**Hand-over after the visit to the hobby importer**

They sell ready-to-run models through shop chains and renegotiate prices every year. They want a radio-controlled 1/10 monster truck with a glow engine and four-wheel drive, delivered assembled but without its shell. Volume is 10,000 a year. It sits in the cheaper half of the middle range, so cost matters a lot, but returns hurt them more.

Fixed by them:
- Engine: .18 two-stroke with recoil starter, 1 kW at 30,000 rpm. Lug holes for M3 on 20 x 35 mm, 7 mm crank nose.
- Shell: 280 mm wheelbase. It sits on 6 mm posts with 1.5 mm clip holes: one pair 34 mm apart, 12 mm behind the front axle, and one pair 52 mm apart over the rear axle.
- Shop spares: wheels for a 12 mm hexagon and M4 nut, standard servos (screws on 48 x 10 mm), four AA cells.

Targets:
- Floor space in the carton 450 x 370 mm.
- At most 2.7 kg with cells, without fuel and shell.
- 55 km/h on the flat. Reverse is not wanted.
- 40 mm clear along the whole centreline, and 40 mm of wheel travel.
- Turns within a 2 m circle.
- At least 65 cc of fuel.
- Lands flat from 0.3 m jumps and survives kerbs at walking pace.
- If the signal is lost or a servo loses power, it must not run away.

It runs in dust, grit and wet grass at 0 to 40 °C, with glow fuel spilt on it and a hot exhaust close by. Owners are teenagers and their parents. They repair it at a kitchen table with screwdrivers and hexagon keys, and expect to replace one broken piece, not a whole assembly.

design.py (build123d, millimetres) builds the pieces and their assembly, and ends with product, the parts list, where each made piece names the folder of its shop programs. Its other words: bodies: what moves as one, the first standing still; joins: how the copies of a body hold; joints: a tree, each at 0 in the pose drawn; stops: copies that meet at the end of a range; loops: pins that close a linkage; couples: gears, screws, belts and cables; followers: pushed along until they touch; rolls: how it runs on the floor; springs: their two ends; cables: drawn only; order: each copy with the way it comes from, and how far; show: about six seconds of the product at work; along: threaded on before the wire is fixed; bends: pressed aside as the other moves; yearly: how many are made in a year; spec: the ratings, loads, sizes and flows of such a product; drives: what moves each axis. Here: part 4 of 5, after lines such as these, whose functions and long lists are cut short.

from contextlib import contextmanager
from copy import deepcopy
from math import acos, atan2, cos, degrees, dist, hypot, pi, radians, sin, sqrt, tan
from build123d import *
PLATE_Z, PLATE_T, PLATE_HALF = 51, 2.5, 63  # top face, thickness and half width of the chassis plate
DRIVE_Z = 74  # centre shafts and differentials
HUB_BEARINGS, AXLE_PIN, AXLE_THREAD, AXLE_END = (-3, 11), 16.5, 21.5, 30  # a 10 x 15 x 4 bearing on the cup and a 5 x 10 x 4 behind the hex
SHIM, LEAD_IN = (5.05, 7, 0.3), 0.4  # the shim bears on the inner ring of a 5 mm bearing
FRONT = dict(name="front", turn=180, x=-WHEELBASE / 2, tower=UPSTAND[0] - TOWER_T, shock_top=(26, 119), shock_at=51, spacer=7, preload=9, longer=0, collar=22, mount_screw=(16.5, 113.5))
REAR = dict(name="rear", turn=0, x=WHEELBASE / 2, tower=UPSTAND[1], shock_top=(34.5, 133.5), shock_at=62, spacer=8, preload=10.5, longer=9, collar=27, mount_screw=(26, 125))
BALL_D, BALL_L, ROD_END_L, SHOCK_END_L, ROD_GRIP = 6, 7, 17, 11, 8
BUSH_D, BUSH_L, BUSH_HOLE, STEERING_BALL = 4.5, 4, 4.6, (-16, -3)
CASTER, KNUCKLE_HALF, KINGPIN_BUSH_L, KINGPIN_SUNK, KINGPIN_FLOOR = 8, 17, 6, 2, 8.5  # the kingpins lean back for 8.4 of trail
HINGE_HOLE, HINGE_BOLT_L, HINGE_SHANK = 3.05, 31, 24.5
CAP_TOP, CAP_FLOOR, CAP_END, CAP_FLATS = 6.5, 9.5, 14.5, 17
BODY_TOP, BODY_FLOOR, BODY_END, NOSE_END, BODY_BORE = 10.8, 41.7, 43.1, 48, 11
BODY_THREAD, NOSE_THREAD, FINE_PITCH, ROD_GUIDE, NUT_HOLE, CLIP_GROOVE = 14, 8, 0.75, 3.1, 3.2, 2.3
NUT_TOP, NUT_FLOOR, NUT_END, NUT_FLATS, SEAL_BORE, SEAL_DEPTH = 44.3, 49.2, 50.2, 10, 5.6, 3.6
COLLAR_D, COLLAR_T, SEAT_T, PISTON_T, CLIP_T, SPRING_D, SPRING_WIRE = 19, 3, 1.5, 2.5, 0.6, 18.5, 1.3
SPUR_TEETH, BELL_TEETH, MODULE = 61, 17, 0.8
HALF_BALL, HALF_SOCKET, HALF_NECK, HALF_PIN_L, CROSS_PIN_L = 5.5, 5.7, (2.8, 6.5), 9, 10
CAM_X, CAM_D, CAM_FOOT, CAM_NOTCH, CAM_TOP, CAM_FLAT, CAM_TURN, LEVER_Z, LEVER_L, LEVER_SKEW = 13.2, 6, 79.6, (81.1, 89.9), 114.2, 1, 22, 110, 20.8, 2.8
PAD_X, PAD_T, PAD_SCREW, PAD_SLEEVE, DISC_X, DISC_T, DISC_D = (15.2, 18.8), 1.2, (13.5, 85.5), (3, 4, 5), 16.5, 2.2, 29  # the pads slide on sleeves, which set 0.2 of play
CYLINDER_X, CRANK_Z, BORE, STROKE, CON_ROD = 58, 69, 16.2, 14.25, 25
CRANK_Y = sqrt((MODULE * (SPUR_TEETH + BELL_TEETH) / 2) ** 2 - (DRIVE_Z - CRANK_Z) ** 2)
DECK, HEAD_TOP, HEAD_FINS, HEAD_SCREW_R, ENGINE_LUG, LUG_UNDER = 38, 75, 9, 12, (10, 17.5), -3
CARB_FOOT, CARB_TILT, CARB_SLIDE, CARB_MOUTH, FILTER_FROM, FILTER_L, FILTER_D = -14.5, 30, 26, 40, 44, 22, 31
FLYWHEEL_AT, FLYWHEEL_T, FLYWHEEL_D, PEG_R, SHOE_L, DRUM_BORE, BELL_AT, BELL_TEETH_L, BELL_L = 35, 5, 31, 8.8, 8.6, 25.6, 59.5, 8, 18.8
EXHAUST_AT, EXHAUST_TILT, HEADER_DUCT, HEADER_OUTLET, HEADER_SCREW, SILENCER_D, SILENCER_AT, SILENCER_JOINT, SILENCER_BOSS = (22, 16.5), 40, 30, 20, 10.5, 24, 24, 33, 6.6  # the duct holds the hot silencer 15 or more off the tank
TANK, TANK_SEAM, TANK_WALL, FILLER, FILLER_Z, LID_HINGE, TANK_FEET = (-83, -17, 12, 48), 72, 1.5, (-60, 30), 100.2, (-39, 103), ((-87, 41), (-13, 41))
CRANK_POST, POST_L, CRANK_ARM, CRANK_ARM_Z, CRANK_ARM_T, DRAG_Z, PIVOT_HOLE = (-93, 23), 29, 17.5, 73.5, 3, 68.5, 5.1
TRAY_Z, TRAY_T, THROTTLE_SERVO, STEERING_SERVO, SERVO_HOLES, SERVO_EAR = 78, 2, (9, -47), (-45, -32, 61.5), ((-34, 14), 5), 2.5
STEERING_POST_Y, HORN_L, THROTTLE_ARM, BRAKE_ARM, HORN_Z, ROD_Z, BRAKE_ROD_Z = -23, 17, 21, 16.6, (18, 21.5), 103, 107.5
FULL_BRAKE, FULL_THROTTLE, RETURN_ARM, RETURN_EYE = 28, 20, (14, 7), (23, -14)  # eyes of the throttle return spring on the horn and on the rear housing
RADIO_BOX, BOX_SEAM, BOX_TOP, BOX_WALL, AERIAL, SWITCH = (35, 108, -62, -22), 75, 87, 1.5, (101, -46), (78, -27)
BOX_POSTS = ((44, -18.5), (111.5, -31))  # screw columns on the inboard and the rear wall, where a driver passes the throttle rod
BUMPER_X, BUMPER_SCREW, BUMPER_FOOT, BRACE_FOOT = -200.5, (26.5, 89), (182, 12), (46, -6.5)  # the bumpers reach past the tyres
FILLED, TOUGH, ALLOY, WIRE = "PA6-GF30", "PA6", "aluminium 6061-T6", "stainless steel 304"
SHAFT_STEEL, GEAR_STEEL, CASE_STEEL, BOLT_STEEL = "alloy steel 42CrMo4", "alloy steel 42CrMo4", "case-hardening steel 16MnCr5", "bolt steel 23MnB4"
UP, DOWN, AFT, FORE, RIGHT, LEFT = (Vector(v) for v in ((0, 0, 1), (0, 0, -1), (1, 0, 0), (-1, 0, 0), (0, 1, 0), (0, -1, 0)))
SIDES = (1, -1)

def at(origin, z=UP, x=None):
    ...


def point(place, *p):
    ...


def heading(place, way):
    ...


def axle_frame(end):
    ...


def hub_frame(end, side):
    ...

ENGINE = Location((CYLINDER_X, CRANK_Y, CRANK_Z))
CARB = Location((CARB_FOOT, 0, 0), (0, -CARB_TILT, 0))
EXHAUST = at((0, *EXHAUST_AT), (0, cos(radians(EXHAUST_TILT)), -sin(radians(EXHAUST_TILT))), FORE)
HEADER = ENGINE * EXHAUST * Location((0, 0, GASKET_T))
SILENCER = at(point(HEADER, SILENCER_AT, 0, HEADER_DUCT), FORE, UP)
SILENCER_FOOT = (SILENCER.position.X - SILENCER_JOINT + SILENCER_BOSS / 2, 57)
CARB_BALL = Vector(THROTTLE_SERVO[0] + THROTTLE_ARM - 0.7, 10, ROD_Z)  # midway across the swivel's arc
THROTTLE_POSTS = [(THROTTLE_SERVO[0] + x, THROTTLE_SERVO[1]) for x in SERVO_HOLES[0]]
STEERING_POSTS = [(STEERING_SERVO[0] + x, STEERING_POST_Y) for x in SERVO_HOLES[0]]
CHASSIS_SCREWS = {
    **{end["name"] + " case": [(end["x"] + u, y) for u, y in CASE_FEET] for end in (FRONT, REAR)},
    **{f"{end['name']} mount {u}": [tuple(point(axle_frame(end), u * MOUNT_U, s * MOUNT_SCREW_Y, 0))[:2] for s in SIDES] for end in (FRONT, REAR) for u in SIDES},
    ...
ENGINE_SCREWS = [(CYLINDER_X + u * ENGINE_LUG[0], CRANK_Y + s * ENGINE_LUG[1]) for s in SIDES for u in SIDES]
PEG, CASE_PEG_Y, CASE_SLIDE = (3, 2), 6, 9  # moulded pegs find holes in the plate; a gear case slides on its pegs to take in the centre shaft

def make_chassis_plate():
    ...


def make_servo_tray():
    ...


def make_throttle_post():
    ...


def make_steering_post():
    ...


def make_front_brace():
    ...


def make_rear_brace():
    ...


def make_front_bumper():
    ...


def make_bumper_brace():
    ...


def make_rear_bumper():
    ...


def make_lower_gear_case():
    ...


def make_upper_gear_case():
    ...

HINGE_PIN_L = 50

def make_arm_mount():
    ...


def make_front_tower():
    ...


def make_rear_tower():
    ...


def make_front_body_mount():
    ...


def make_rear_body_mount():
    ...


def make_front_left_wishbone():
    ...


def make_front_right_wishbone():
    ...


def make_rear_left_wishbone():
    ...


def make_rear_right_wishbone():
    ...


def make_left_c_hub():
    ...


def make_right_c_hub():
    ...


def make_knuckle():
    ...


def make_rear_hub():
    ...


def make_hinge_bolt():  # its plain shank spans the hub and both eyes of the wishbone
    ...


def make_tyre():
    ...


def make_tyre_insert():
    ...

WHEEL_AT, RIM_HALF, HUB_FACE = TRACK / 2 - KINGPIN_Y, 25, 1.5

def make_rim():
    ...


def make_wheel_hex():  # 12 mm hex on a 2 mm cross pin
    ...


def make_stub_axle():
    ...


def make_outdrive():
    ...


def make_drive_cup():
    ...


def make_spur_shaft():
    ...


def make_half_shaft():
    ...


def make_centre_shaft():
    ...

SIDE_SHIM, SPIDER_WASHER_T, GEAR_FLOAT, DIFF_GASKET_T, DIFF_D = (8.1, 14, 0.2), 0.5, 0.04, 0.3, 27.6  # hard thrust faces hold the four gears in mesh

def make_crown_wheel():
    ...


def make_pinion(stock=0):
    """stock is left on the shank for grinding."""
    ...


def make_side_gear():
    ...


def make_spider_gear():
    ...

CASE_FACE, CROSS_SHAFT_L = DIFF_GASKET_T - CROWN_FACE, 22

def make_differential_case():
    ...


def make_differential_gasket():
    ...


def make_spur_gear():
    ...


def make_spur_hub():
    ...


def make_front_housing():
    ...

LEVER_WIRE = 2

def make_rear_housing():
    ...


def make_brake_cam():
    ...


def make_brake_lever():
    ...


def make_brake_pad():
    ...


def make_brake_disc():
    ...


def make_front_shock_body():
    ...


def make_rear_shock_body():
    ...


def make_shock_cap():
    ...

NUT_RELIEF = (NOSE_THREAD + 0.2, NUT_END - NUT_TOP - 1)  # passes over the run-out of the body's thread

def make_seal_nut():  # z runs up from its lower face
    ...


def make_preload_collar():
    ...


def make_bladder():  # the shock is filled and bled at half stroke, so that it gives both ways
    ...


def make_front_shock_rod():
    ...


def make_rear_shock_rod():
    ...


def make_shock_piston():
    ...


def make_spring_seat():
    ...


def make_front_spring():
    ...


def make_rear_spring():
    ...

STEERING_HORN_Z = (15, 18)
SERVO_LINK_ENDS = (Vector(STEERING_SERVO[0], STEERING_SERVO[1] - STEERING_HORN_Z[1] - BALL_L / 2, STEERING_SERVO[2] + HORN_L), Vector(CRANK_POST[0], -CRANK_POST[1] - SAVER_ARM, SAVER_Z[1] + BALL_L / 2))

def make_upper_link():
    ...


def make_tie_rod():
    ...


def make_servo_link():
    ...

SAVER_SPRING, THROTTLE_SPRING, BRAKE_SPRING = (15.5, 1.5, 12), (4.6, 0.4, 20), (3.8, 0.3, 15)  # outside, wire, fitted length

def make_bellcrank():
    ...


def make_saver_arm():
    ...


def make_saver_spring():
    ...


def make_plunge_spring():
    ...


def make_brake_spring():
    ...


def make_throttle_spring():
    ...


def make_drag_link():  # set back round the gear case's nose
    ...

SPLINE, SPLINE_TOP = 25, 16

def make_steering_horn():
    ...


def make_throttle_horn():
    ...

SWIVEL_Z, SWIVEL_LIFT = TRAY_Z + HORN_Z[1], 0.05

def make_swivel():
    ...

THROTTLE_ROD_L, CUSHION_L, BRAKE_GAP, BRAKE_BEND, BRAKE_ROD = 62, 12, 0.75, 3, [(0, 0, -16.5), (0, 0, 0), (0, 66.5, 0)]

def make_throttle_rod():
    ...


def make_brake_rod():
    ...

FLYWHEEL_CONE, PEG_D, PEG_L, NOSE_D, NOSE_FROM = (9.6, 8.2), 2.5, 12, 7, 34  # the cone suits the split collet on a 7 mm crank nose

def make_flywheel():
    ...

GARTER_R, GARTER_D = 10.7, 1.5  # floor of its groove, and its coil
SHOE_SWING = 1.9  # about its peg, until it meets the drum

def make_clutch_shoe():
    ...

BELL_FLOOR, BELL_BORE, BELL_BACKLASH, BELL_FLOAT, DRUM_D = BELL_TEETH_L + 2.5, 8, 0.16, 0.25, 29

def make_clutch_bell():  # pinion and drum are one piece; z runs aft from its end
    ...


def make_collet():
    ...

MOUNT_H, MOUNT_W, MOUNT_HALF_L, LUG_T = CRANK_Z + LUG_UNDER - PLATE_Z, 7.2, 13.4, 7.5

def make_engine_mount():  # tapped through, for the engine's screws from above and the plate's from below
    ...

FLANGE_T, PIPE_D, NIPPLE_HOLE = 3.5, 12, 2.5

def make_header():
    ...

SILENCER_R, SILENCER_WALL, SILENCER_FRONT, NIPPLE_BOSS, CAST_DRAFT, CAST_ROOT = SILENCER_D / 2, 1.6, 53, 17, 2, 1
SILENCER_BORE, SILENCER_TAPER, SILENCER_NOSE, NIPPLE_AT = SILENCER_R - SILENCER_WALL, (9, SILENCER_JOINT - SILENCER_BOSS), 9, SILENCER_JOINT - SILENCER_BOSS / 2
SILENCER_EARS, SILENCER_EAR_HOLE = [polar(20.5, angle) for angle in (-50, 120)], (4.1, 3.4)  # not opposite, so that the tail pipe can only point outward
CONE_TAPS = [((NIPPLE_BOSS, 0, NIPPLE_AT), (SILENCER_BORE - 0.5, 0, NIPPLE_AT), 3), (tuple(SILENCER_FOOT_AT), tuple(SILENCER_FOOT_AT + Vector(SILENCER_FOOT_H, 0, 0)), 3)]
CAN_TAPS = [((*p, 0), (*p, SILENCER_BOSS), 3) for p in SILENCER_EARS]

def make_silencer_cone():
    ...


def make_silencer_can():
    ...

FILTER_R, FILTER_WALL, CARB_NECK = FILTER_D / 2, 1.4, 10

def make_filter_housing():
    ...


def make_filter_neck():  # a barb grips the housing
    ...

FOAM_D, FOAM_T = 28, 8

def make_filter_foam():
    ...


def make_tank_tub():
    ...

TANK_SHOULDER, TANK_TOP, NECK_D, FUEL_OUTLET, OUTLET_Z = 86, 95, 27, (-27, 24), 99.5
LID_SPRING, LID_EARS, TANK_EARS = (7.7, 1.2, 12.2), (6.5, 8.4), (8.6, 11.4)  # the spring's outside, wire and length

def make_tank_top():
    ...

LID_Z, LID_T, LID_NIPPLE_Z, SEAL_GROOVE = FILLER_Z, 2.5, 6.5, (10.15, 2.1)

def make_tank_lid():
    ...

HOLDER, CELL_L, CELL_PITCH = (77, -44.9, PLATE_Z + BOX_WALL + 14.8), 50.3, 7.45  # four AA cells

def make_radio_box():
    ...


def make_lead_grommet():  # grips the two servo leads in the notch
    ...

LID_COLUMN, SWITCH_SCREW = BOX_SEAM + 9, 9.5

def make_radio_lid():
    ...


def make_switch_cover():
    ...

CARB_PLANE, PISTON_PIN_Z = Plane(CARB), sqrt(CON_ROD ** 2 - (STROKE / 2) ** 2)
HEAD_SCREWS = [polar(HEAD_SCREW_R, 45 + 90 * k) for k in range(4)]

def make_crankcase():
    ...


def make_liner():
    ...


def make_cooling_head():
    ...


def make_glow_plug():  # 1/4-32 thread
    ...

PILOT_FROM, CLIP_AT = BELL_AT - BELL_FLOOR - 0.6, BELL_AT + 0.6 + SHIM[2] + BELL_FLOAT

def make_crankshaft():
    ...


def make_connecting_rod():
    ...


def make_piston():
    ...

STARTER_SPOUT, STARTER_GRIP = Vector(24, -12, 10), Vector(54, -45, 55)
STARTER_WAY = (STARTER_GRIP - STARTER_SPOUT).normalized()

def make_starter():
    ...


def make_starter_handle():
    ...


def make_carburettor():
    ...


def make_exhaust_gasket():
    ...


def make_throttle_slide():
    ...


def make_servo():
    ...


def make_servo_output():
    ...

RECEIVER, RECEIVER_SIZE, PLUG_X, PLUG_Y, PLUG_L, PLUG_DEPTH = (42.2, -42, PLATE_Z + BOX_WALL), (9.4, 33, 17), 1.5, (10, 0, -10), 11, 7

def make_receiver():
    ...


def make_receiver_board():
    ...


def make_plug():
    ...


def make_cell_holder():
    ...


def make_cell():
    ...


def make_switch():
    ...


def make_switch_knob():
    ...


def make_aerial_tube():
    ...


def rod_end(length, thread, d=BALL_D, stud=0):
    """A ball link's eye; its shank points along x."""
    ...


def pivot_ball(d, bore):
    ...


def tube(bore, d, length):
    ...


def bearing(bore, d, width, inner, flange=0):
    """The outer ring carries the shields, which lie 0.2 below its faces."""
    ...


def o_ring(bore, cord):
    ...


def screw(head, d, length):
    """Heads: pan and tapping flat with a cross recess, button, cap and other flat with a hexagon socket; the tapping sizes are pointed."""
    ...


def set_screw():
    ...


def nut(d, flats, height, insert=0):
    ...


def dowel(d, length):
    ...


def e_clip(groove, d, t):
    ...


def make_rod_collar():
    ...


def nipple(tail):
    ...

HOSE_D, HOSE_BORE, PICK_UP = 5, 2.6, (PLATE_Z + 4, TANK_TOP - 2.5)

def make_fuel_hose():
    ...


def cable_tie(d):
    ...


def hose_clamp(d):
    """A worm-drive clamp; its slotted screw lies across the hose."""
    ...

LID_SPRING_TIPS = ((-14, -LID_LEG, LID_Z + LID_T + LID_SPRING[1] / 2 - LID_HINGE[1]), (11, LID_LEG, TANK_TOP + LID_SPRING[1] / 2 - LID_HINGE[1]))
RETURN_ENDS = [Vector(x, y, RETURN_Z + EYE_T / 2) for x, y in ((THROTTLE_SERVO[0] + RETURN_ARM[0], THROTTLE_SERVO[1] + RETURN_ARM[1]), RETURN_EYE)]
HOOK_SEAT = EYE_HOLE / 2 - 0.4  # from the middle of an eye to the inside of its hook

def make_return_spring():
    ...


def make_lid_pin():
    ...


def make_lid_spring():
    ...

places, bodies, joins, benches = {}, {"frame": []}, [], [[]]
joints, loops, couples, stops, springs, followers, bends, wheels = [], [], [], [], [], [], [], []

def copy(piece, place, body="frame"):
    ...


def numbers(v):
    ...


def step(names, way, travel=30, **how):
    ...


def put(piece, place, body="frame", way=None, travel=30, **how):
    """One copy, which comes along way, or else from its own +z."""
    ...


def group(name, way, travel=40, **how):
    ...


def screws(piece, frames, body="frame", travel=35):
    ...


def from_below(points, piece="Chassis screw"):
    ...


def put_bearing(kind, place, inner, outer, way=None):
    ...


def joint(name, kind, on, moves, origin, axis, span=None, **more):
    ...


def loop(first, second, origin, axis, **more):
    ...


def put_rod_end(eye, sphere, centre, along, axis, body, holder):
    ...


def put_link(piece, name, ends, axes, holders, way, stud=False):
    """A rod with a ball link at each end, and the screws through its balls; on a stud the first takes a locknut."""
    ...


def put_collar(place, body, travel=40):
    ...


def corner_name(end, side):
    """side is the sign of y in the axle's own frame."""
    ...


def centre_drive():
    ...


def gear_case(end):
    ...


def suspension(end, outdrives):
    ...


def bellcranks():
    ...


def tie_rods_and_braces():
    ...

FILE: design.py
def power_unit(spur):
    ahead = lambda z, way=FORE: ENGINE * at((-z, 0, 0), way, RIGHT)
    pin, carb = Vector(0, STROKE / 2, 0), ENGINE * CARB
    wrist = Vector(0, 0, PISTON_PIN_Z)
    grip = Vector(0.3, -0.7, -0.7)
    with group("engine", RIGHT, 70):
        step([copy("Crankcase", ENGINE), copy("Liner", ENGINE), copy("Cooling head", ENGINE), copy("Glow plug", ENGINE * Location((0, 0, DECK + 7))), copy("Starter", ENGINE),
              copy("Starter handle", ENGINE * at(STARTER_SPOUT, STARTER_WAY, grip - STARTER_WAY * grip.dot(STARTER_WAY))), copy("Carburettor", carb), copy("Throttle slide", ENGINE, "throttle slide"),
              copy("Crankshaft", ahead(0), "crankshaft"), copy("Connecting rod", ENGINE * at(pin, AFT, wrist - pin), "connecting rod"), copy("Piston", ENGINE * Location(wrist), "piston"),
              copy("Main bearing", ahead(7.5)), copy("Nose bearing", ahead(30)), *(copy("Head screw", ENGINE * Location((*p, DECK + 7))) for p in HEAD_SCREWS)], UP)
        for s in SIDES:
            put("Engine mount", Location((CYLINDER_X, CRANK_Y + s * ENGINE_LUG[1], PLATE_Z)), way=DOWN)
        for s, points in zip(SIDES, (ENGINE_SCREWS[:2], ENGINE_SCREWS[2:])):  # under the cooling head, for a ball-end key
            step([copy("Lug screw", at((*p, CRANK_Z + LUG_UNDER + LUG_T))) for p in points], None, path=[numbers(UP * 14.5), numbers(RIGHT * s * 30)])
        put("Exhaust gasket", ENGINE * EXHAUST, way=RIGHT)
        put("Header", HEADER)
        screws("Header screw", [HEADER * Location((0, s * HEADER_SCREW, FLANGE_T)) for s in SIDES], travel=12)
        put("Collet", ahead(0), "crankshaft")
        with group("flywheel", FORE):
            flywheel = put("Flywheel", ahead(FLYWHEEL_AT), "crankshaft")
            for s in SIDES:
                joins.append([put("Clutch peg", ahead(FLYWHEEL_AT) * Location((s * PEG_R, 0, 0)), "crankshaft", travel=15), flywheel, "press"])
        put("Flywheel nut", ahead(FLYWHEEL_AT + FLYWHEEL_T), "crankshaft")
        with group("clutch shoes", FORE):
            garter = put("Garter spring", ahead(FLYWHEEL_AT + FLYWHEEL_T + 0.3 + GARTER_D / 2), "crankshaft")
            shoes = [put("Clutch shoe", ahead(FLYWHEEL_AT + FLYWHEEL_T + SHOE_L + 0.1, AFT) * Rotation(0, 0, 180 * k), f"clutch shoe {k + 1}", FORE, 10) for k in range(2)]
        with group("clutch bell", FORE):
            place = at(ahead(BELL_AT).position, AFT, UP) * Rotation(0, 0, BELL_PHASE)
            bell = put("Clutch bell", place, "clutch bell")
            put_bearing("Clutch bearing", ahead(BELL_AT, AFT), "crankshaft", "clutch bell", FORE)
            put_bearing("Clutch bearing", ahead(BELL_AT - BELL_FLOOR), "crankshaft", "clutch bell", AFT)
        put("Shim", ahead(BELL_AT + 0.6), "crankshaft")
        put("Bell clip", ahead(CLIP_AT), "crankshaft", LEFT, 10)
        with group("air filter", heading(carb, UP), 20):
            base = carb * Location((0, 0, FILTER_FROM))
            housing = put("Filter housing", base)
            for k in (1, 0):
                put("Filter foam", base * Location((0, 0, FILTER_L - 1.5 - FOAM_T * (2 - k))), way=heading(carb, DOWN))
            neck = put("Filter neck", base, way=heading(carb, DOWN))
            joins.append([neck, housing, "press"])
        joins.append([put("Filter tie", carb * Location((0, 0, CARB_MOUTH - 3.5), (0, 0, 180)), in_place="tied"), neck, "tie"])
        joins.append([neck, "Carburettor-1", "press"])
    from_below(ENGINE_SCREWS, "Engine washer")
    screws("Engine screw", [at((*p, PLATE_Z - PLATE_T - 0.5), DOWN) for p in ENGINE_SCREWS])
    with group("silencer", FORE, 20):
        put("Silencer can", SILENCER * Location((0, 0, SILENCER_JOINT)))
        cone = put("Silencer cone", SILENCER, way=AFT)  # on a bead of exhaust silicone for 300 C
        screws("Silencer screw", [SILENCER * at((*p, SILENCER_TAPER[1]), DOWN) for p in SILENCER_EARS], travel=18)  # these, the nipple and the foot's screw take a threadlocker for 230 C
        put("Silencer nipple", SILENCER * at((NIPPLE_BOSS, 0, NIPPLE_AT), AFT), travel=10)
        coupler = put("Exhaust coupler", SILENCER * Location((0, 0, -15)), way=AFT)
        for z in (3, -10):  # slipped on loose, and tightened once the coupler is on the header
            joins.append([put("Exhaust clamp", SILENCER * Location((0, 0, z)), way=AFT), coupler, "clamp"])
    joins.extend([[coupler, cone, "press"], [coupler, "Header-1", "press"]])
    from_below([SILENCER_FOOT], "Silencer foot screw")
    crank = ENGINE.position
    joint("engine", "hinge", "frame", "crankshaft", crank + FORE * 20, FORE)
    joint("clutch bell", "hinge", "frame", "clutch bell", crank + FORE * 55, FORE)  # it runs on the crankshaft's nose, on the same axis
    for shoe, s in zip(shoes, SIDES):  # from 10000 rpm the shoes swing out against the garter spring
        name = shoe.lower().replace("-", " ")
        joint(name, "hinge", "crankshaft", name, point(ahead(FLYWHEEL_AT + FLYWHEEL_T + SHOE_L / 2), s * PEG_R, 0, 0), FORE, [0, SHOE_SWING], holds_by="load")
        stops.append({"joint": name, "at": SHOE_SWING, "between": [shoe, bell]})
        bends.append([garter, shoe])
    couples.append({"follows": "clutch bell", "drive": "engine", "ratio": 1, "between": [bell, shoes[0]], "friction": True})
    joint("big end", "hinge", "crankshaft", "connecting rod", crank + pin, FORE)
    joint("piston", "slide", "frame", "piston", crank + wrist, UP, [round(CON_ROD + s * STROKE / 2 - PISTON_PIN_Z, 3) for s in (-1, 1)])
    loop("connecting rod", "piston", crank + wrist, FORE)
    couples.append({"follows": "spur", "drive": "clutch bell", "ratio": BELL_TEETH / SPUR_TEETH, "between": [spur, bell]})
    joint("carburettor", "slide", "frame", "throttle slide", point(carb, 0, 0, CARB_SLIDE), LEFT, [0, 7.4])  # idle stop to fully open


def fuel_tank():
    lid, hinge = Location((*FILLER, LID_Z)), Vector(LID_HINGE[0], FILLER[1], LID_HINGE[1])
    with group("tank", UP, 60):
        tub = put("Tank tub", Location())
        with group("tank top", UP):
            joins.append([put("Tank top", Location()), tub, "weld"])
            outlet = put("Fuel nipple", Location((*FUEL_OUTLET, OUTLET_Z)), travel=15)
            joins.append([put("Pick-up hose", Location((*FUEL_OUTLET, PICK_UP[0])), way=DOWN, travel=10), outlet, "press"])
        with group("tank lid", UP):
            cover = put("Tank lid", lid, "tank lid")
            joins.append([put("Lid seal", lid * Location((0, 0, 0.75 - SEAL_GROOVE[1])), "tank lid", in_place="opened"), cover, "press"])
            put("Nipple", lid * at((0, -3.6, LID_NIPPLE_Z), LEFT), "tank lid", travel=10)
        spring = put("Lid spring", Location(hinge))
        put("Lid pin", at(hinge + LEFT * TANK_EARS[1], RIGHT), way=LEFT, travel=28)
        put("Lid clip", at(hinge + RIGHT * TANK_EARS[1], RIGHT, DOWN), way=UP, travel=8)
    from_below(CHASSIS_SCREWS["tank"])
    hose = put("Fuel hose", Location(), in_place="threaded")  # bent by hand and pushed onto both barbs
    joins.extend([[hose, outlet, "press"], [hose, "Carburettor-1", "press"]])
    joint("tank lid", "hinge", "frame", "tank lid", hinge, RIGHT, [0, 70], holds_by="hand")  # its spring snaps it home and holds it with 110 N mm, against 85 from 0.1 bar
    springs.append({"copy": spring, "from": ["tank lid", numbers(hinge + Vector(LID_SPRING_TIPS[0]))], "to": ["frame", numbers(hinge + Vector(LID_SPRING_TIPS[1]))]})


def radio_tray():
    steer, throttle = at(STEERING_SERVO, LEFT, AFT), Location((*THROTTLE_SERVO, TRAY_Z))
    ears = lambda place: [place * Location((x, s * SERVO_HOLES[1], SERVO_EAR)) for x in SERVO_HOLES[0] for s in SIDES]
    swivel, hook = Vector(THROTTLE_SERVO[0] + THROTTLE_ARM, THROTTLE_SERVO[1], ROD_Z), Vector(THROTTLE_SERVO[0] - BRAKE_ARM, THROTTLE_SERVO[1], BRAKE_ROD_Z)
    to_carb, eye = (CARB_BALL - swivel).normalized(), Vector(hook.X, LEVER_L * sin(radians(LEVER_SKEW)), hook.Z)
    on_throttle, on_brake = lambda y, s=1: at(swivel + to_carb * y, to_carb * s, UP), lambda y: at(eye + RIGHT * y, RIGHT, UP)
    spring_end, cushion_from = -LEVER_WIRE / 2 - BRAKE_SPRING[2], LEVER_WIRE / 2 + BRAKE_GAP
    with group("radio tray", LEFT, 70):
        step([copy("Servo", steer), copy("Servo output", steer, "steering horn")], LEFT)
        for p in STEERING_POSTS:
            put("Steering post", Location((*p, PLATE_Z)), way=RIGHT)
        screws("Screw 9.5", ears(steer), travel=12)
        put("Steering horn", steer, "steering horn", travel=10)
        put("Button screw", steer * Location((0, 0, STEERING_HORN_Z[1])), "steering horn", travel=12)
        put("Servo tray", Location((0, 0, TRAY_Z - TRAY_T)))
        screws("Chassis screw", [at((*p, TRAY_Z)) for p in STEERING_POSTS])
        step([copy("Servo", throttle), copy("Servo output", throttle, "throttle horn")], UP, 40)
        for p in THROTTLE_POSTS:
            put("Throttle post", Location((*p, PLATE_Z)), way=DOWN)
        screws("Screw 13", ears(throttle))
        with group("throttle linkage", UP, 20):
            put("Throttle horn", throttle, "throttle horn")
            guide = put("Swivel", at((swivel.X, swivel.Y, SWIVEL_Z), UP, to_carb.cross(UP)), "swivel")
            put("Swivel washer", at((swivel.X, swivel.Y, TRAY_Z + HORN_Z[0] - 0.2), DOWN), "swivel", travel=10)
            put("Swivel screw", at((swivel.X, swivel.Y, TRAY_Z + HORN_Z[0] - 0.7), DOWN), "swivel", travel=10)
            put("Throttle rod", at(CARB_BALL - to_carb * (ROD_END_L - ROD_GRIP), -to_carb), "throttle rod", travel=70)
            opener = put_collar(on_throttle(-5, -1), "throttle rod")
            closer = put("Throttle spring", on_throttle(3), "throttle rod", travel=50)
            put_collar(on_throttle(5 + THROTTLE_SPRING[2]), "throttle rod")
            put_rod_end("Throttle end", "Throttle ball", CARB_BALL, -to_carb, UP, "throttle rod", "throttle slide")
            put("Brake rod", Location(hook), "brake rod")
            put_collar(at((hook.X, hook.Y, TRAY_Z + HORN_Z[0] - 2.2), DOWN, FORE), "brake rod")
            put_collar(on_brake(spring_end - 2), "brake rod")
            release = put("Brake spring", on_brake(spring_end), "brake rod")
        put("Button screw", throttle * Location((0, 0, HORN_Z[0])), "throttle horn")
    from_below(CHASSIS_SCREWS["steering"] + CHASSIS_SCREWS["throttle"])
    cushion = put("Brake cushion", on_brake(cushion_from), "brake rod", travel=16)
    put_collar(on_brake(cushion_from + CUSHION_L + 2), "brake rod", 6)
    put("Throttle screw", at(CARB_BALL + UP * BALL_L / 2), "throttle slide", travel=14)
    put_link("Servo link", "servo link", SERVO_LINK_ENDS, [LEFT, UP], ["steering horn", "left bellcrank"], UP)
    hooks = [p + RIGHT * s * HOOK_SEAT for p, s in zip(RETURN_ENDS, SIDES)]
    recoil = put("Return spring", at(hooks[0], RIGHT, UP), in_place="opened")
    springs.append({"copy": recoil, "from": ["throttle horn", numbers(hooks[0])], "to": ["frame", numbers(hooks[1])]})
    joint("steering", "hinge", "frame", "steering horn", point(steer, 0, 0, 10), LEFT, [-32, 34])
    joint("throttle", "hinge", "frame", "throttle horn", point(throttle, 0, 0, 10), DOWN, [-FULL_BRAKE, FULL_THROTTLE])  # full brake to full throttle
    joint("swivel", "hinge", "throttle horn", "swivel", swivel + DOWN * 5, UP)
    joint("throttle rod", "hinge", "throttle slide", "throttle rod", CARB_BALL, UP)  # a ball link that swings in one plane
    for s in SIDES:  # the rod slides through the swivel: once the carburettor is shut, the spring takes the rest of the servo's way
        loop("throttle rod", "swivel", swivel + to_carb * s * 2, UP, type="slot", along=numbers(to_carb))
    followers.append({"joint": "carburettor", "between": [opener, guide], "toward": -1})
    springs.append({"copy": closer, "from": ["swivel", numbers(on_throttle(3).position)], "to": ["throttle rod", numbers(on_throttle(3 + THROTTLE_SPRING[2]).position)]})
    joint("brake rod", "hinge", "throttle horn", "brake rod", (hook.X, hook.Y, TRAY_Z + 20), UP)
    loop("brake rod", "brake cam", eye, UP, type="slot", along=numbers(RIGHT))
    followers.insert(0, {"joint": "brake cam", "between": ["Brake lever-1", cushion], "toward": -1})
    bends.append([cushion, "Brake lever-1"])  # once the pads grip, the cushion is squeezed and meters the brake
    springs.append({"copy": release, "from": ["brake rod", numbers(on_brake(spring_end).position)], "to": ["brake cam", numbers(on_brake(-LEVER_WIRE / 2).position)]})

def radio_box():
    with group("radio box", None, path=[numbers(UP * (PEG[1] + 0.3)), numbers(LEFT * 50)]):
        tub = put("Radio box", Location())
        put("Lead grommet", Location(), travel=10)
        step([receiver := copy("Receiver", Location(RECEIVER)), copy("Receiver board", Location(RECEIVER))], UP, 40)
        for y in PLUG_Y:
            joins.append([put("Plug", Location(Vector(RECEIVER) + Vector(PLUG_X, y, RECEIVER_SIZE[2] - PLUG_DEPTH))), receiver, "press"])
        with group("battery", UP):
            holder = put("Cell holder", Location(HOLDER))
            for y, z in ((1, 1), (-1, 1), (1, -1), (-1, -1)):
                joins.append([put("Cell", at(Vector(HOLDER) + Vector(-y * z * CELL_L / 2, y * CELL_PITCH, z * CELL_PITCH), AFT * y * z), way=UP * z), holder, "snap"])
        joins.append([receiver, tub, "glue"])  # double-sided foam tape
        with group("radio lid", UP):
            lid, under = put("Radio lid", Location()), Location((*SWITCH, BOX_TOP - BOX_WALL))
            step([copy("Switch", under), copy("Switch knob", under * Location((2, 0, 0)), "switch knob")], DOWN)
            put("Switch cover", Location((*SWITCH, BOX_TOP)))
            screws("Switch screw", [at((SWITCH[0] + s * SWITCH_SCREW, SWITCH[1], BOX_TOP + 1)) for s in SIDES])
        screws("Screw 19", [at((*p, LID_COLUMN)) for p in BOX_POSTS])
    from_below(CHASSIS_SCREWS["box"])
    joins.append([put("Aerial tube", Location((*AERIAL, BOX_TOP + 1)), travel=10), lid, "press"])
    joint("switch", "slide", "frame", "switch knob", (SWITCH[0] + 2, SWITCH[1], BOX_TOP - 3), FORE, [0, 4], holds_by=["Switch-1", "Switch knob-1"])


def outside():
    put("Front bumper", Location((BUMPER_X, 0, 0)), way=FORE)
    from_below(CHASSIS_SCREWS["front bumper"])
    screws("Screw 9.5", [at((BUMPER_X - 1.6, s * BUMPER_SCREW[0], BUMPER_SCREW[1]), FORE) for s in SIDES])
    put("Rear bumper", Location((BUMPER_FOOT[0], 0, PLATE_Z), (0, 0, -90)), way=AFT)
    from_below(CHASSIS_SCREWS["rear bumper"])
    for end in (FRONT, REAR):
        for side in SIDES:
            body, out = corner_name(end, side) + " wheel", heading(axle_frame(end), RIGHT * side)
            place = at(hub_frame(end, side).position + out * WHEEL_AT, out, UP)
            with group(body, out, 60):
                rim = put("Rim", place, body)
                put("Tyre insert", place, body, travel=50)
                tyre = put("Tyre", place, body, in_place="opened")
                joins.append([tyre, rim, "glue"])
            put("Wheel nut", place * Location((0, 0, HUB_FACE)), body)
            wheels.append([body, tyre])


MESH = degrees(atan2(-CRANK_Y, CRANK_Z - DRIVE_Z))  # from the spur's first gap to the line of centres
BELL_PHASE = (MESH + 180) + (MESH * SPUR_TEETH + 180) / BELL_TEETH

put("Chassis plate", Location((0, 0, PLATE_Z - PLATE_T)))
spur_gear = centre_drive()
bellcranks()
for axle_end, its_outdrives in [(end, gear_case(end)) for end in (FRONT, REAR)]:
    suspension(axle_end, its_outdrives)
tie_rods_and_braces()
power_unit(spur_gear)
fuel_tank()
radio_tray()
radio_box()
outside()


def stand(piece, shape):
    return [place * shape for place in places[piece]]


if __name__ == "__main__":
    assembly = Compound(children=[
        *stand("Chassis plate", make_chassis_plate()),  # Chassis plate
        *stand("Spur shaft", make_spur_shaft()),  # Spur shaft
        *stand("Spur hub", make_spur_hub()),  # Spur hub
        *stand("Cross pin", dowel(2, CROSS_PIN_L)),  # Cross pin
        *stand("Spur gear", make_spur_gear()),  # Spur gear
        *stand("Small bearing inner", bearing(5, 10, 4, True)),  # Small bearing inner
        *stand("Small bearing outer", bearing(5, 10, 4, False)),  # Small bearing outer
        *stand("Rear housing", make_rear_housing()),  # Rear housing
        *stand("Front housing", make_front_housing()),  # Front housing
        *stand("Brake cam", make_brake_cam()),  # Brake cam
        *stand("Brake lever", make_brake_lever()),  # Brake lever
        *stand("Set screw", set_screw()),  # Set screw
        *stand("Brake pad", make_brake_pad()),  # Brake pad
        *stand("Pad sleeve", tube(*PAD_SLEEVE)),  # Pad sleeve
        *stand("Brake disc", make_brake_disc()),  # Brake disc
        *stand("Drive cup", make_drive_cup()),  # Drive cup
        *stand("Screw 13", screw("pan", 2.9, 13)),  # Screw 13
        *stand("Chassis screw", screw("flat", 2.9, 9.5)),  # Chassis screw
        *stand("Steering pivot", tube(3, 5, POST_L)),  # Steering pivot
        *stand("Pivot screw", screw("flat", 3, 10)),  # Pivot screw
        *stand("Drag link", make_drag_link()),  # Drag link
        *stand("Bush", tube(3, BUSH_D, BUSH_L)),  # Bush
        *stand("Bellcrank", make_bellcrank()),  # Bellcrank
        *stand("Crank stud", screw("button", 3, 20)),  # Crank stud
        *stand("Screw 9.5", screw("pan", 2.9, 9.5)),  # Screw 9.5
        *stand("Saver arm", make_saver_arm()),  # Saver arm
        *stand("Saver spring", make_saver_spring()),  # Saver spring
        *stand("Push-on ring", tube(7.9, 16, 0.8)),  # Push-on ring
        *stand("Centre shaft", make_centre_shaft()),  # Centre shaft
        *stand("Lower gear case", make_lower_gear_case()),  # Lower gear case
        *stand("Differential case", make_differential_case()),  # Differential case
        *stand("Large bearing inner", bearing(10, 15, 4, True)),  # Large bearing inner
        *stand("Large bearing outer", bearing(10, 15, 4, False)),  # Large bearing outer
        *stand("Side gear", make_side_gear()),  # Side gear
        *stand("Outdrive seal", o_ring(5, 1.5)),  # Outdrive seal
        *stand("Side gear shim", tube(*SIDE_SHIM)),  # Side gear shim
        *stand("Outdrive", make_outdrive()),  # Outdrive
        *stand("Side gear screw", screw("flat", 2, 6)),  # Side gear screw
        *stand("Cross shaft", dowel(3, CROSS_SHAFT_L)),  # Cross shaft
        *stand("Spider gear", make_spider_gear()),  # Spider gear
        *stand("Spider washer", tube(3.2, 7, SPIDER_WASHER_T)),  # Spider washer
        *stand("Differential gasket", make_differential_gasket()),  # Differential gasket
        *stand("Crown wheel", make_crown_wheel()),  # Crown wheel
        *stand("Crown screw", screw("flat", 2.2, 9.5)),  # Crown screw
        *stand("Pinion", make_pinion()),  # Pinion
        *stand("Upper gear case", make_upper_gear_case()),  # Upper gear case
        *stand("Screw 32", screw("pan", 2.9, 32)),  # Screw 32
        *stand("Arm mount", make_arm_mount()),  # Arm mount
        *stand("Front left wishbone", make_front_left_wishbone()),  # Front left wishbone
        *stand("Hinge pin", dowel(3, HINGE_PIN_L)),  # Hinge pin
        *stand("Front right wishbone", make_front_right_wishbone()),  # Front right wishbone
        *stand("Front tower", make_front_tower()),  # Front tower
        *stand("Bumper brace", make_bumper_brace()),  # Bumper brace
        *stand("Screw 19", screw("pan", 2.9, 19)),  # Screw 19
        *stand("Front body mount", make_front_body_mount()),  # Front body mount
        *stand("Plunge spring", make_plunge_spring()),  # Plunge spring
        *stand("Half shaft", make_half_shaft()),  # Half shaft
        *stand("Drive pin", dowel(2, HALF_PIN_L)),  # Drive pin
        *stand("Knuckle", make_knuckle()),  # Knuckle
        *stand("Stub axle", make_stub_axle()),  # Stub axle
        *stand("Shim", tube(*SHIM)),  # Shim
        *stand("Axle pin", dowel(2, 10)),  # Axle pin
        *stand("Wheel hex", make_wheel_hex()),  # Wheel hex
        *stand("Left C-hub", make_left_c_hub()),  # Left C-hub
        *stand("Right C-hub", make_right_c_hub()),  # Right C-hub
        *stand("Kingpin bush", tube(3, BUSH_D, KINGPIN_BUSH_L)),  # Kingpin bush
        *stand("Kingpin screw", screw("pan", 3, 12)),  # Kingpin screw
        *stand("Hinge bolt", make_hinge_bolt()),  # Hinge bolt
        *stand("Locknut", nut(3, 5.5, 2.4, 4)),  # Locknut
        *stand("Upper link", make_upper_link()),  # Upper link
        *stand("Rod end", rod_end(ROD_END_L, 3)),  # Rod end
        *stand("Pivot ball", pivot_ball(BALL_D, 3)),  # Pivot ball
        *stand("Front shock body", make_front_shock_body()),  # Front shock body
        *stand("Preload collar", make_preload_collar()),  # Preload collar
        *stand("Front shock rod", make_front_shock_rod()),  # Front shock rod
        *stand("Shock piston", make_shock_piston()),  # Shock piston
        *stand("Piston clip", e_clip(2.3, 6, CLIP_T)),  # Piston clip
        *stand("Rod seal", o_ring(3, 1.5)),  # Rod seal
        *stand("Seal washer", tube(3.1, 7, NUT_FLOOR - NOSE_END)),  # Seal washer
        *stand("Seal nut", make_seal_nut()),  # Seal nut
        *stand("Bladder", make_bladder()),  # Bladder
        *stand("Shock cap", make_shock_cap()),  # Shock cap
        *stand("Shock eye", rod_end(CAP_TOP, 3, stud=CAP_FLOOR - CAP_TOP)),  # Shock eye
        *stand("Shock eye ball", pivot_ball(BALL_D, 3)),  # Shock eye ball
        *stand("Front spring", make_front_spring()),  # Front spring
        *stand("Spring seat", make_spring_seat()),  # Spring seat
        *stand("Shock end", rod_end(SHOCK_END_L, 3)),  # Shock end
        *stand("Shock end ball", pivot_ball(BALL_D, 3)),  # Shock end ball
        *stand("Front shock spacer", tube(3.1, 5.5, FRONT["spacer"])),  # Front shock spacer
        *stand("Shock bolt", screw("button", 3, 25)),  # Shock bolt
        *stand("Screw 16", screw("pan", 2.9, 16)),  # Screw 16
        *stand("Rear right wishbone", make_rear_right_wishbone()),  # Rear right wishbone
        *stand("Rear left wishbone", make_rear_left_wishbone()),  # Rear left wishbone
        *stand("Rear tower", make_rear_tower()),  # Rear tower
        *stand("Tower bolt", screw("button", 3, 16)),  # Tower bolt
        *stand("Rear body mount", make_rear_body_mount()),  # Rear body mount
        *stand("Rear hub", make_rear_hub()),  # Rear hub
        *stand("Rear shock body", make_rear_shock_body()),  # Rear shock body
        *stand("Rear shock rod", make_rear_shock_rod()),  # Rear shock rod
        *stand("Rear spring", make_rear_spring()),  # Rear spring
        *stand("Rear shock spacer", tube(3.1, 5.5, REAR["spacer"])),  # Rear shock spacer
        *stand("Tie rod", make_tie_rod()),  # Tie rod
        *stand("Front brace", make_front_brace()),  # Front brace
        *stand("Button screw", screw("button", 3, 8)),  # Button screw
        *stand("Rear brace", make_rear_brace()),  # Rear brace
        *stand("Crankcase", make_crankcase()),  # Crankcase
        *stand("Liner", make_liner()),  # Liner
        *stand("Cooling head", make_cooling_head()),  # Cooling head
        *stand("Glow plug", make_glow_plug()),  # Glow plug
        *stand("Starter", make_starter()),  # Starter
        *stand("Starter handle", make_starter_handle()),  # Starter handle
        *stand("Carburettor", make_carburettor()),  # Carburettor
        *stand("Throttle slide", make_throttle_slide()),  # Throttle slide
        *stand("Crankshaft", make_crankshaft()),  # Crankshaft
        *stand("Connecting rod", make_connecting_rod()),  # Connecting rod
        *stand("Piston", make_piston()),  # Piston
        *stand("Main bearing", tube(12.02, 21, 5)),  # Main bearing
        *stand("Nose bearing", tube(7.02, 14, 4)),  # Nose bearing
        *stand("Head screw", screw("cap", 3, 14)),  # Head screw
        *stand("Engine mount", make_engine_mount()),  # Engine mount
        *stand("Lug screw", screw("cap", 3, 14)),  # Lug screw
        *stand("Exhaust gasket", make_exhaust_gasket()),  # Exhaust gasket
        *stand("Header", make_header()),  # Header
        *stand("Header screw", screw("cap", 3, 8)),  # Header screw
        *stand("Collet", make_collet()),  # Collet
        *stand("Flywheel", make_flywheel()),  # Flywheel
        *stand("Clutch peg", dowel(PEG_D, PEG_L)),  # Clutch peg
        *stand("Flywheel nut", nut(6, 10, 7)),  # Flywheel nut
        *stand("Garter spring", o_ring(2 * GARTER_R + 0.06, GARTER_D)),  # Garter spring
        *stand("Clutch shoe", make_clutch_shoe()),  # Clutch shoe
        *stand("Clutch bell", make_clutch_bell()),  # Clutch bell
        *stand("Clutch bearing inner", bearing(5, 8, 1.9, True, 1)),  # Clutch bearing inner
        *stand("Clutch bearing outer", bearing(5, 8, 1.9, False, 1)),  # Clutch bearing outer
        *stand("Bell clip", e_clip(4, 9, 0.7)),  # Bell clip
        *stand("Filter housing", make_filter_housing()),  # Filter housing
        *stand("Filter foam", make_filter_foam()),  # Filter foam
        *stand("Filter neck", make_filter_neck()),  # Filter neck
        *stand("Filter tie", cable_tie(CARB_NECK + 3.6)),  # Filter tie
        *stand("Engine washer", tube(3.2, 7, 0.5)),  # Engine washer
        *stand("Engine screw", screw("button", 3, 10)),  # Engine screw
        *stand("Silencer cone", make_silencer_cone()),  # Silencer cone
        *stand("Silencer can", make_silencer_can()),  # Silencer can
        *stand("Silencer screw", screw("cap", 3, 14)),  # Silencer screw
        *stand("Silencer nipple", nipple(6.5)),  # Silencer nipple
        *stand("Nipple", nipple(6.5)),  # Nipple
        *stand("Exhaust coupler", tube(PIPE_D, 17, 23)),  # Exhaust coupler
        *stand("Exhaust clamp", hose_clamp(17)),  # Exhaust clamp
        *stand("Silencer foot screw", screw("flat", 3, 10)),  # Silencer foot screw
        *stand("Tank tub", make_tank_tub()),  # Tank tub
        *stand("Tank top", make_tank_top()),  # Tank top
        *stand("Fuel nipple", nipple(12)),  # Fuel nipple
        *stand("Pick-up hose", tube(HOSE_BORE, HOSE_D, PICK_UP[1] - PICK_UP[0])),  # Pick-up hose
        *stand("Tank lid", make_tank_lid()),  # Tank lid
        *stand("Lid seal", o_ring(20, 1.5)),  # Lid seal
        *stand("Lid spring", make_lid_spring()),  # Lid spring
        *stand("Lid pin", make_lid_pin()),  # Lid pin
        *stand("Lid clip", e_clip(1.5, 4, 0.4)),  # Lid clip
        *stand("Fuel hose", make_fuel_hose()),  # Fuel hose
        *stand("Servo", make_servo()),  # Servo
        *stand("Servo output", make_servo_output()),  # Servo output
        *stand("Steering post", make_steering_post()),  # Steering post
        *stand("Steering horn", make_steering_horn()),  # Steering horn
        *stand("Servo tray", make_servo_tray()),  # Servo tray
        *stand("Throttle post", make_throttle_post()),  # Throttle post
        *stand("Throttle horn", make_throttle_horn()),  # Throttle horn
        *stand("Swivel", make_swivel()),  # Swivel
        *stand("Swivel washer", tube(2.7, 6, 0.5)),  # Swivel washer
        *stand("Swivel screw", screw("pan", 2.2, 4.5)),  # Swivel screw
        *stand("Throttle rod", make_throttle_rod()),  # Throttle rod
        *stand("Rod collar", make_rod_collar()),  # Rod collar
        *stand("Throttle spring", make_throttle_spring()),  # Throttle spring
        *stand("Throttle end", rod_end(ROD_END_L, 2, 4.8)),  # Throttle end
        *stand("Throttle ball", pivot_ball(4.8, 2.05)),  # Throttle ball
        *stand("Brake rod", make_brake_rod()),  # Brake rod
        *stand("Brake spring", make_brake_spring()),  # Brake spring
        *stand("Brake cushion", tube(2, 5, CUSHION_L)),  # Brake cushion
        *stand("Throttle screw", screw("cap", 2, 12)),  # Throttle screw
        *stand("Servo link", make_servo_link()),  # Servo link
        *stand("Return spring", make_return_spring()),  # Return spring
        *stand("Radio box", make_radio_box()),  # Radio box
        *stand("Lead grommet", make_lead_grommet()),  # Lead grommet
        *stand("Receiver", make_receiver()),  # Receiver
        *stand("Receiver board", make_receiver_board()),  # Receiver board
        *stand("Plug", make_plug()),  # Plug
        *stand("Cell holder", make_cell_holder()),  # Cell holder
        *stand("Cell", make_cell()),  # Cell
        *stand("Radio lid", make_radio_lid()),  # Radio lid
        *stand("Switch", make_switch()),  # Switch
        *stand("Switch knob", make_switch_knob()),  # Switch knob
        *stand("Switch cover", make_switch_cover()),  # Switch cover
        *stand("Switch screw", screw("pan", 2, 5)),  # Switch screw
        *stand("Aerial tube", make_aerial_tube()),  # Aerial tube
        *stand("Front bumper", make_front_bumper()),  # Front bumper
        *stand("Rear bumper", make_rear_bumper()),  # Rear bumper
        *stand("Rim", make_rim()),  # Rim
        *stand("Tyre insert", make_tyre_insert()),  # Tyre insert
        *stand("Tyre", make_tyre()),  # Tyre
        *stand("Wheel nut", nut(4, 7, 3.2, 5)),  # Wheel nut
    ])


# ---------------------------------------------------------------- the product
BLACK, HOSE = "#27282b plastic", "#e9ecf2 plastic"
ENGINE_UNIT = "single-cylinder two-stroke glow engine .18 (2.94 cc, 1 kW at 30000 rpm) with slide carburettor and recoil starter"
SERVO_UNIT, RECEIVER_UNIT, SWITCH_UNIT = "standard servo 6 V, 0.6 N m, 1.2 A at stall", "2.4 GHz receiver 6 V with failsafe", "slide switch 3 A with detent"


def thread(male, d, pitch, start, end):
    return {"male": male, "d": d, "pitch": pitch, "from": numbers(start), "to": numbers(end)}


def made(folder, material, finish, **more):
    return {"folder": folder, "material": material, "finish": finish, **more}


def bought(name, finish=None, material=None, grams=None, **more):
    return {"bought": name, **{key: value for key, value in (("finish", finish), ("material", material), ("grams", grams)) if value}, **more}


def shock_threads(end):
    more = end["longer"]
    return [thread(True, BODY_THREAD, FINE_PITCH, (0, 0, BODY_TOP), (0, 0, end["collar"] + 6)), thread(True, NOSE_THREAD, FINE_PITCH, (0, 0, NOSE_END + more), (0, 0, NUT_TOP + more))]


SLIDE_STUD = point(ENGINE.inverse(), CARB_BALL)
MOUNT_THREADS = [thread(False, 3, 0.5, (s * ENGINE_LUG[0], 0, 0), (s * ENGINE_LUG[0], 0, MOUNT_H)) for s in SIDES]
CONE_THREADS, CAN_THREADS = ([thread(False, d, 0.5, mouth, end) for mouth, end, d in taps] for taps in (CONE_TAPS, CAN_TAPS))
CRANKCASE_THREADS = [thread(False, 3, 0.5, point(EXHAUST, 0, s * HEADER_SCREW, 0), point(EXHAUST, 0, s * HEADER_SCREW, -6.5)) for s in SIDES]

pieces = {
    "Chassis plate": made("chassis_plate", "aluminium 6061-T6", "aluminium"),
    "Spur shaft": made("spur_shaft", SHAFT_STEEL, "blackened steel"),
    "Spur hub": made("spur_hub", ALLOY, "aluminium"),
    "Cross pin": bought("hardened knurled pin 2x10", "steel", "bearing steel", 0.25),
    "Spur gear": made("spur_gear", "acetal (POM)", BLACK),
    "Small bearing inner": bought("ball bearing MR105ZZ 5x10x4", "steel", "bearing steel", 0.45),
    "Small bearing outer": bought("ball bearing MR105ZZ 5x10x4", "steel", "bearing steel", 0.85),
    "Rear housing": made("rear_housing", FILLED, BLACK),
    "Front housing": made("front_housing", FILLED, BLACK),
    "Brake cam": made("brake_cam", "free-cutting steel 11SMnPb30", "blackened steel"),
    "Brake lever": made("brake_lever", WIRE, "stainless steel"),
    "Set screw": bought("ISO4026 M3x3", "blackened steel"),
    "Brake pad": made("brake_pad", "spring steel", "blackened steel"),
    "Pad sleeve": bought("spacer sleeve 3x4x5", "steel", "steel", 0.2),
    "Brake disc": made("brake_disc", "bakelite", "#6b5a35 plastic"),
    "Drive cup": made("drive_cup", CASE_STEEL, "blackened steel"),
    "Screw 13": bought("TAPPING 2.9x13", "blackened steel"),
    "Chassis screw": bought("countersunk tapping screw ISO 7050 2.9x9.5", "blackened steel", "steel", 0.45, threads=[thread(True, 2.9, -1.1, (0, 0, -1.5), (0, 0, -9.5))]),
    "Steering pivot": bought("round spacer M3, 5x29, tapped through", "steel", "steel", 3, threads=[thread(False, 3, 0.5, (0, 0, 0), (0, 0, POST_L))]),
    "Pivot screw": bought("ISO10642 M3x10", "blackened steel"),
    "Drag link": made("drag_link", FILLED, BLACK),
    "Bush": bought("plain bush 3x4.5x4", "brass", "brass", 0.3),
    "Crank stud": bought("ISO7380 M3x20", "blackened steel"),
    "Bellcrank": made("bellcrank", FILLED, BLACK),
    "Screw 9.5": bought("TAPPING 2.9x9.5", "blackened steel"),
    "Saver arm": made("saver_arm", FILLED, BLACK),
    "Saver spring": made("saver_spring", "spring steel", "blackened steel"),
    "Push-on ring": bought("push-on retaining clip 8x16", "steel", "spring steel", 0.4),
    "Centre shaft": made("centre_shaft", SHAFT_STEEL, "blackened steel"),
    "Lower gear case": made("lower_gear_case", FILLED, BLACK),
    "Differential case": made("differential_case", FILLED, BLACK),
    "Large bearing inner": bought("ball bearing 6700ZZ 10x15x4", "steel", "bearing steel", 0.66),
    "Large bearing outer": bought("ball bearing 6700ZZ 10x15x4", "steel", "bearing steel", 1.23),
    "Side gear": made("side_gear", GEAR_STEEL, "steel"),
    "Outdrive seal": bought("ORING 5x1.5"),
    "Side gear shim": bought("shim DIN 988 8x14x0.2", "steel", "spring steel", 0.16),
    "Outdrive": made("outdrive", CASE_STEEL, "blackened steel"),
    "Side gear screw": bought("ISO10642 M2x6", "blackened steel"),
    "Cross shaft": bought("hardened dowel pin ISO 8734 3x22", "steel", "bearing steel", 1.2),
    "Spider gear": made("spider_gear", GEAR_STEEL, "steel"),
    "Spider washer": bought("ISO7089 M3"),
    "Differential gasket": made("differential_gasket", "card", "card"),
    "Crown wheel": made("crown_wheel", GEAR_STEEL, "steel"),
    "Crown screw": bought("countersunk tapping screw ISO 7050 2.2x9.5", "blackened steel", "steel", 0.25, threads=[thread(True, 2.2, -0.8, (0, 0, -1.1), (0, 0, -9.5))]),
    "Pinion": made("pinion", GEAR_STEEL, "steel"),
    "Upper gear case": made("upper_gear_case", FILLED, BLACK),
    "Screw 32": bought("TAPPING 2.9x32", "blackened steel"),
    "Arm mount": made("arm_mount", FILLED, BLACK),
    "Front left wishbone": made("front_left_wishbone", FILLED, BLACK),
    "Hinge pin": bought("hardened dowel pin ISO 8734 3x50", "steel", "bearing steel", 2.8),
    "Front right wishbone": made("front_right_wishbone", FILLED, BLACK),
    "Front tower": made("front_tower", FILLED, BLACK),
    "Bumper brace": made("bumper_brace", TOUGH, BLACK),
    "Screw 19": bought("TAPPING 2.9x19", "blackened steel"),
    "Front body mount": made("front_body_mount", FILLED, BLACK),
    "Plunge spring": made("plunge_spring", "stainless steel 304", "stainless steel"),
    "Half shaft": made("half_shaft", SHAFT_STEEL, "blackened steel"),
    "Drive pin": bought("hardened knurled pin 2x9", "steel", "bearing steel", 0.22),
    "Knuckle": made("knuckle", FILLED, BLACK),
    "Stub axle": made("stub_axle", SHAFT_STEEL, "blackened steel", threads=[thread(True, 4, 0.7, (0, 0, AXLE_END), (0, 0, AXLE_THREAD))]),
    "Shim": bought("steel shim 5x7x0.3", "steel", "steel", 0.04),
    "Axle pin": bought("hardened dowel pin ISO 8734 2x10", "steel", "bearing steel", 0.25),
    "Wheel hex": made("wheel_hex", FILLED, BLACK),
    "Left C-hub": made("left_c_hub", FILLED, BLACK),
    "Right C-hub": made("right_c_hub", FILLED, BLACK),
    "Kingpin bush": bought("plain bush 3x4.5x6", "steel", "steel", 0.4),
    "Kingpin screw": bought("blunt thread-forming screw for plastics 3x12", "blackened steel", "steel", 0.7, threads=[thread(True, 3, -1.1, (0, 0, -1), (0, 0, -12))]),
    "Hinge bolt": made("hinge_bolt", BOLT_STEEL, "blackened steel", threads=[thread(True, 3, 0.5, (0, 0, -HINGE_BOLT_L), (0, 0, -HINGE_SHANK))]),
    "Locknut": bought("ISO10511 M3"),
    "Upper link": made("upper_link", WIRE, "stainless steel"),
    "Rod end": bought("nylon ball link M3 x 17, self-locking thread", BLACK, "PA6", 0.4, threads=[thread(False, 3, 0.5, (ROD_END_L, 0, 0), (ROD_END_L - ROD_GRIP - 2, 0, 0))]),
    "Pivot ball": bought("nylon ball link M3 x 17, self-locking thread", "steel", "steel", 0.6),
    "Front shock body": made("front_shock_body", ALLOY, "black anodised", threads=shock_threads(FRONT)),
    "Preload collar": made("preload_collar", ALLOY, "aluminium", threads=[thread(False, BODY_THREAD, FINE_PITCH, (0, 0, 0), (0, 0, COLLAR_T))]),
    "Front shock rod": made("front_shock_rod", "stainless steel 304", "chrome"),
    "Shock piston": made("shock_piston", "acetal (POM)", "white plastic"),
    "Piston clip": bought("DIN6799 2.3"),
    "Rod seal": bought("ORING 3x1.5"),
    "Seal washer": bought("acetal washer 3.1x7x1.2", "white plastic", "acetal (POM)", 0.05),
    "Seal nut": made("seal_nut", ALLOY, "aluminium", threads=[thread(False, NOSE_THREAD, FINE_PITCH, (0, 0, NUT_RELIEF[1]), (0, 0, NUT_END - NOSE_END))]),
    "Bladder": made("bladder", "rubber NBR", "black rubber"),
    "Shock cap": made("shock_cap", ALLOY, "aluminium", threads=[thread(False, BODY_THREAD, FINE_PITCH, (0, 0, CAP_END), (0, 0, BODY_TOP))]),
    "Shock eye": bought("ball link with steel M3 stud", BLACK, "PA6", 0.4, threads=[thread(True, 3, 0.5, (CAP_FLOOR, 0, 0), (CAP_TOP, 0, 0))]),
    "Shock eye ball": bought("ball link with steel M3 stud", "steel", "steel", 0.6),
    "Front spring": made("front_spring", "spring steel", "blackened steel"),
    "Spring seat": made("spring_seat", FILLED, BLACK),
    "Shock end": bought("nylon ball link M3 x 11, self-locking thread", BLACK, "PA6", 0.3, threads=[thread(False, 3, 0.5, (SHOCK_END_L, 0, 0), (4.5, 0, 0))]),
    "Shock end ball": bought("nylon ball link M3 x 11, self-locking thread", "steel", "steel", 0.6),
    "Front shock spacer": bought("spacer sleeve 3.1x5.5x7", "aluminium", "aluminium", 0.3),
    "Shock bolt": bought("ISO7380 M3x25", "blackened steel"),
    "Screw 16": bought("TAPPING 2.9x16", "blackened steel"),
    "Rear right wishbone": made("rear_right_wishbone", FILLED, BLACK),
    "Rear left wishbone": made("rear_left_wishbone", FILLED, BLACK),
    "Rear tower": made("rear_tower", FILLED, BLACK),
    "Tower bolt": bought("ISO7380 M3x16", "blackened steel"),
    "Rear body mount": made("rear_body_mount", FILLED, BLACK),
    "Rear hub": made("rear_hub", FILLED, BLACK),
    "Rear shock body": made("rear_shock_body", ALLOY, "black anodised", threads=shock_threads(REAR)),
    "Rear shock rod": made("rear_shock_rod", "stainless steel 304", "chrome"),
    "Rear spring": made("rear_spring", "spring steel", "blackened steel"),
    "Rear shock spacer": bought("spacer sleeve 3.1x5.5x8", "aluminium", "aluminium", 0.3),
    "Tie rod": made("tie_rod", WIRE, "stainless steel"),
    "Front brace": made("front_brace", FILLED, BLACK),
    "Button screw": bought("ISO7380 M3x8", "blackened steel"),
    "Rear brace": made("rear_brace", FILLED, BLACK),
    "Crankcase": bought(ENGINE_UNIT, "aluminium", "aluminium", 72, threads=CRANKCASE_THREADS),
    "Liner": bought(ENGINE_UNIT, "brass", "brass", 17),
    "Cooling head": bought(ENGINE_UNIT, "#16161b paint", "aluminium", 55),
    "Glow plug": bought(ENGINE_UNIT, "steel", "steel", 3),
    "Starter": bought(ENGINE_UNIT, "#27282b plastic", "PA6", 42),
    "Starter handle": bought(ENGINE_UNIT, "#27282b plastic", "PA6", 6),
    "Carburettor": bought(ENGINE_UNIT, "#27282b paint", "aluminium", 17),
    "Throttle slide": bought(ENGINE_UNIT, "#27282b paint", "aluminium", 5, threads=[thread(False, 2, 0.4, SLIDE_STUD + DOWN * BALL_L / 2, SLIDE_STUD + DOWN * 11)]),
    "Crankshaft": bought(ENGINE_UNIT, "steel", "steel", 36, threads=[thread(True, 6, 0.75, (0, 0, PILOT_FROM), (0, 0, FLYWHEEL_AT + FLYWHEEL_T - 0.5))]),
    "Connecting rod": bought(ENGINE_UNIT, "aluminium", "aluminium", 2),
    "Piston": bought(ENGINE_UNIT, "aluminium", "aluminium", 5),
    "Main bearing": bought(ENGINE_UNIT, "steel", "steel", 6),
    "Nose bearing": bought(ENGINE_UNIT, "steel", "steel", 3),
    "Head screw": bought(ENGINE_UNIT, "steel", "steel", 1),
    "Engine mount": made("engine_mount", "aluminium A380", "aluminium", threads=MOUNT_THREADS),
    "Lug screw": bought("ISO4762 M3x14", "blackened steel"),
    "Exhaust gasket": bought("soft aluminium exhaust gasket for the engine, 0.5", "aluminium", "aluminium", 0.4),
    "Header": made("header", "aluminium A380", "aluminium"),
    "Header screw": bought("ISO4762 M3x8", "blackened steel"),
    "Collet": bought("split flywheel collet for a 7 mm crank nose", "brass", "brass", 1),
    "Flywheel": made("flywheel", ALLOY, "aluminium"),
    "Clutch peg": bought("hardened knurled pin 2.5x12", "steel", "bearing steel", 0.45),
    "Flywheel nut": bought("clutch nut M6x0.75, 7 high", "blackened steel", "steel", 3.2, threads=[thread(False, 6, 0.75, (0, 0, 0), (0, 0, 7))]),
    "Garter spring": bought("garter spring 1.5, 6.5 N as stretched to 21.5", "steel", "spring steel", 0.5, flexible=True),
    "Clutch shoe": made("clutch_shoe", "bakelite", "#3a3a3a plastic"),
    "Clutch bell": made("clutch_bell", GEAR_STEEL, "steel"),
    "Clutch bearing inner": bought("ball bearing MF85ZZ 5x8x2.5 flanged", "steel", "bearing steel", 0.17),
    "Clutch bearing outer": bought("ball bearing MF85ZZ 5x8x2.5 flanged", "steel", "bearing steel", 0.33),
    "Bell clip": bought("DIN6799 4"),
    "Filter housing": made("filter_housing", FILLED, BLACK),
    "Filter foam": made("filter_foam", "foam", "white foam"),
    "Filter neck": made("filter_neck", "rubber NBR", "black rubber"),
    "Filter tie": bought("cable tie 2.5 mm", BLACK, "PA6", 0.2),
    "Engine washer": bought("ISO7089 M3"),
    "Engine screw": bought("ISO7380 M3x10", "blackened steel"),

    "Silencer cone": made("silencer_cone", "aluminium A380", "aluminium", threads=CONE_THREADS),
    "Silencer can": made("silencer_can", "aluminium A380", "aluminium", threads=CAN_THREADS),
    "Silencer screw": bought("ISO4762 M3x14", "blackened steel"),
    "Silencer nipple": bought("exhaust pressure nipple M3", "brass", "brass", 0.9, threads=[thread(True, 3, 0.5, (0, 0, 0), (0, 0, -6.5))]),
    "Nipple": bought("hose nipple M3", "brass", "brass", 0.9, threads=[thread(True, 3, -0.5, (0, 0, 0), (0, 0, -6.5))]),
    "Exhaust coupler": bought("silicone hose 12x17x23", "grey rubber", "silicone", 3),
    "Exhaust clamp": bought("miniature worm-drive hose clamp 8-22, 8 mm band", "stainless steel", "stainless steel 304", 6),
    "Silencer foot screw": bought("ISO10642 M3x10", "blackened steel"),
    "Tank tub": made("tank_tub", "PP", "#f0f0ee plastic"),
    "Tank top": made("tank_top", "PP", "#f0f0ee plastic"),
    "Fuel nipple": bought("through hose nipple M3", "brass", "brass", 1.1, threads=[thread(True, 3, -0.5, (0, 0, 0), (0, 0, -6.5))]),
    "Pick-up hose": bought("silicone fuel hose 2.6x5, pick-up length", HOSE, "silicone", 0.6, tube=HOSE_D),
    "Tank lid": made("tank_lid", FILLED, BLACK),
    "Lid seal": bought("ORING 20x1.5"),
    "Lid spring": bought("torsion spring 1.2 x 7.7, 9 turns, wound up 55 degrees as fitted", "blackened steel", "spring steel", 1.9),
    "Lid pin": bought("clevis pin 2x25 with clip groove", "stainless steel", "stainless steel 304", 0.7),
    "Lid clip": bought("DIN6799 1.5"),
    "Fuel hose": bought("silicone fuel hose 2.6x5", HOSE, "silicone", 1.3, tube=HOSE_D),
    "Servo": bought(SERVO_UNIT, "#222326 plastic", "ABS", 40),
    "Servo output": bought(SERVO_UNIT, "brass", "brass", 3, threads=[thread(False, 3, 0.5, (0, 0, SPLINE_TOP), (0, 0, 8))]),
    "Steering post": made("steering_post", FILLED, BLACK),
    "Steering horn": made("steering_horn", FILLED, BLACK),
    "Servo tray": made("servo_tray", "aluminium 6061-T6", "aluminium"),
    "Throttle post": made("throttle_post", FILLED, BLACK),
    "Throttle horn": made("throttle_horn", FILLED, BLACK),
    "Swivel": made("swivel", FILLED, BLACK),
    "Swivel washer": bought("ISO7089 M2.5"),
    "Swivel screw": bought("TAPPING 2.2x4.5", "blackened steel"),
    "Throttle rod": made("throttle_rod", WIRE, "stainless steel"),
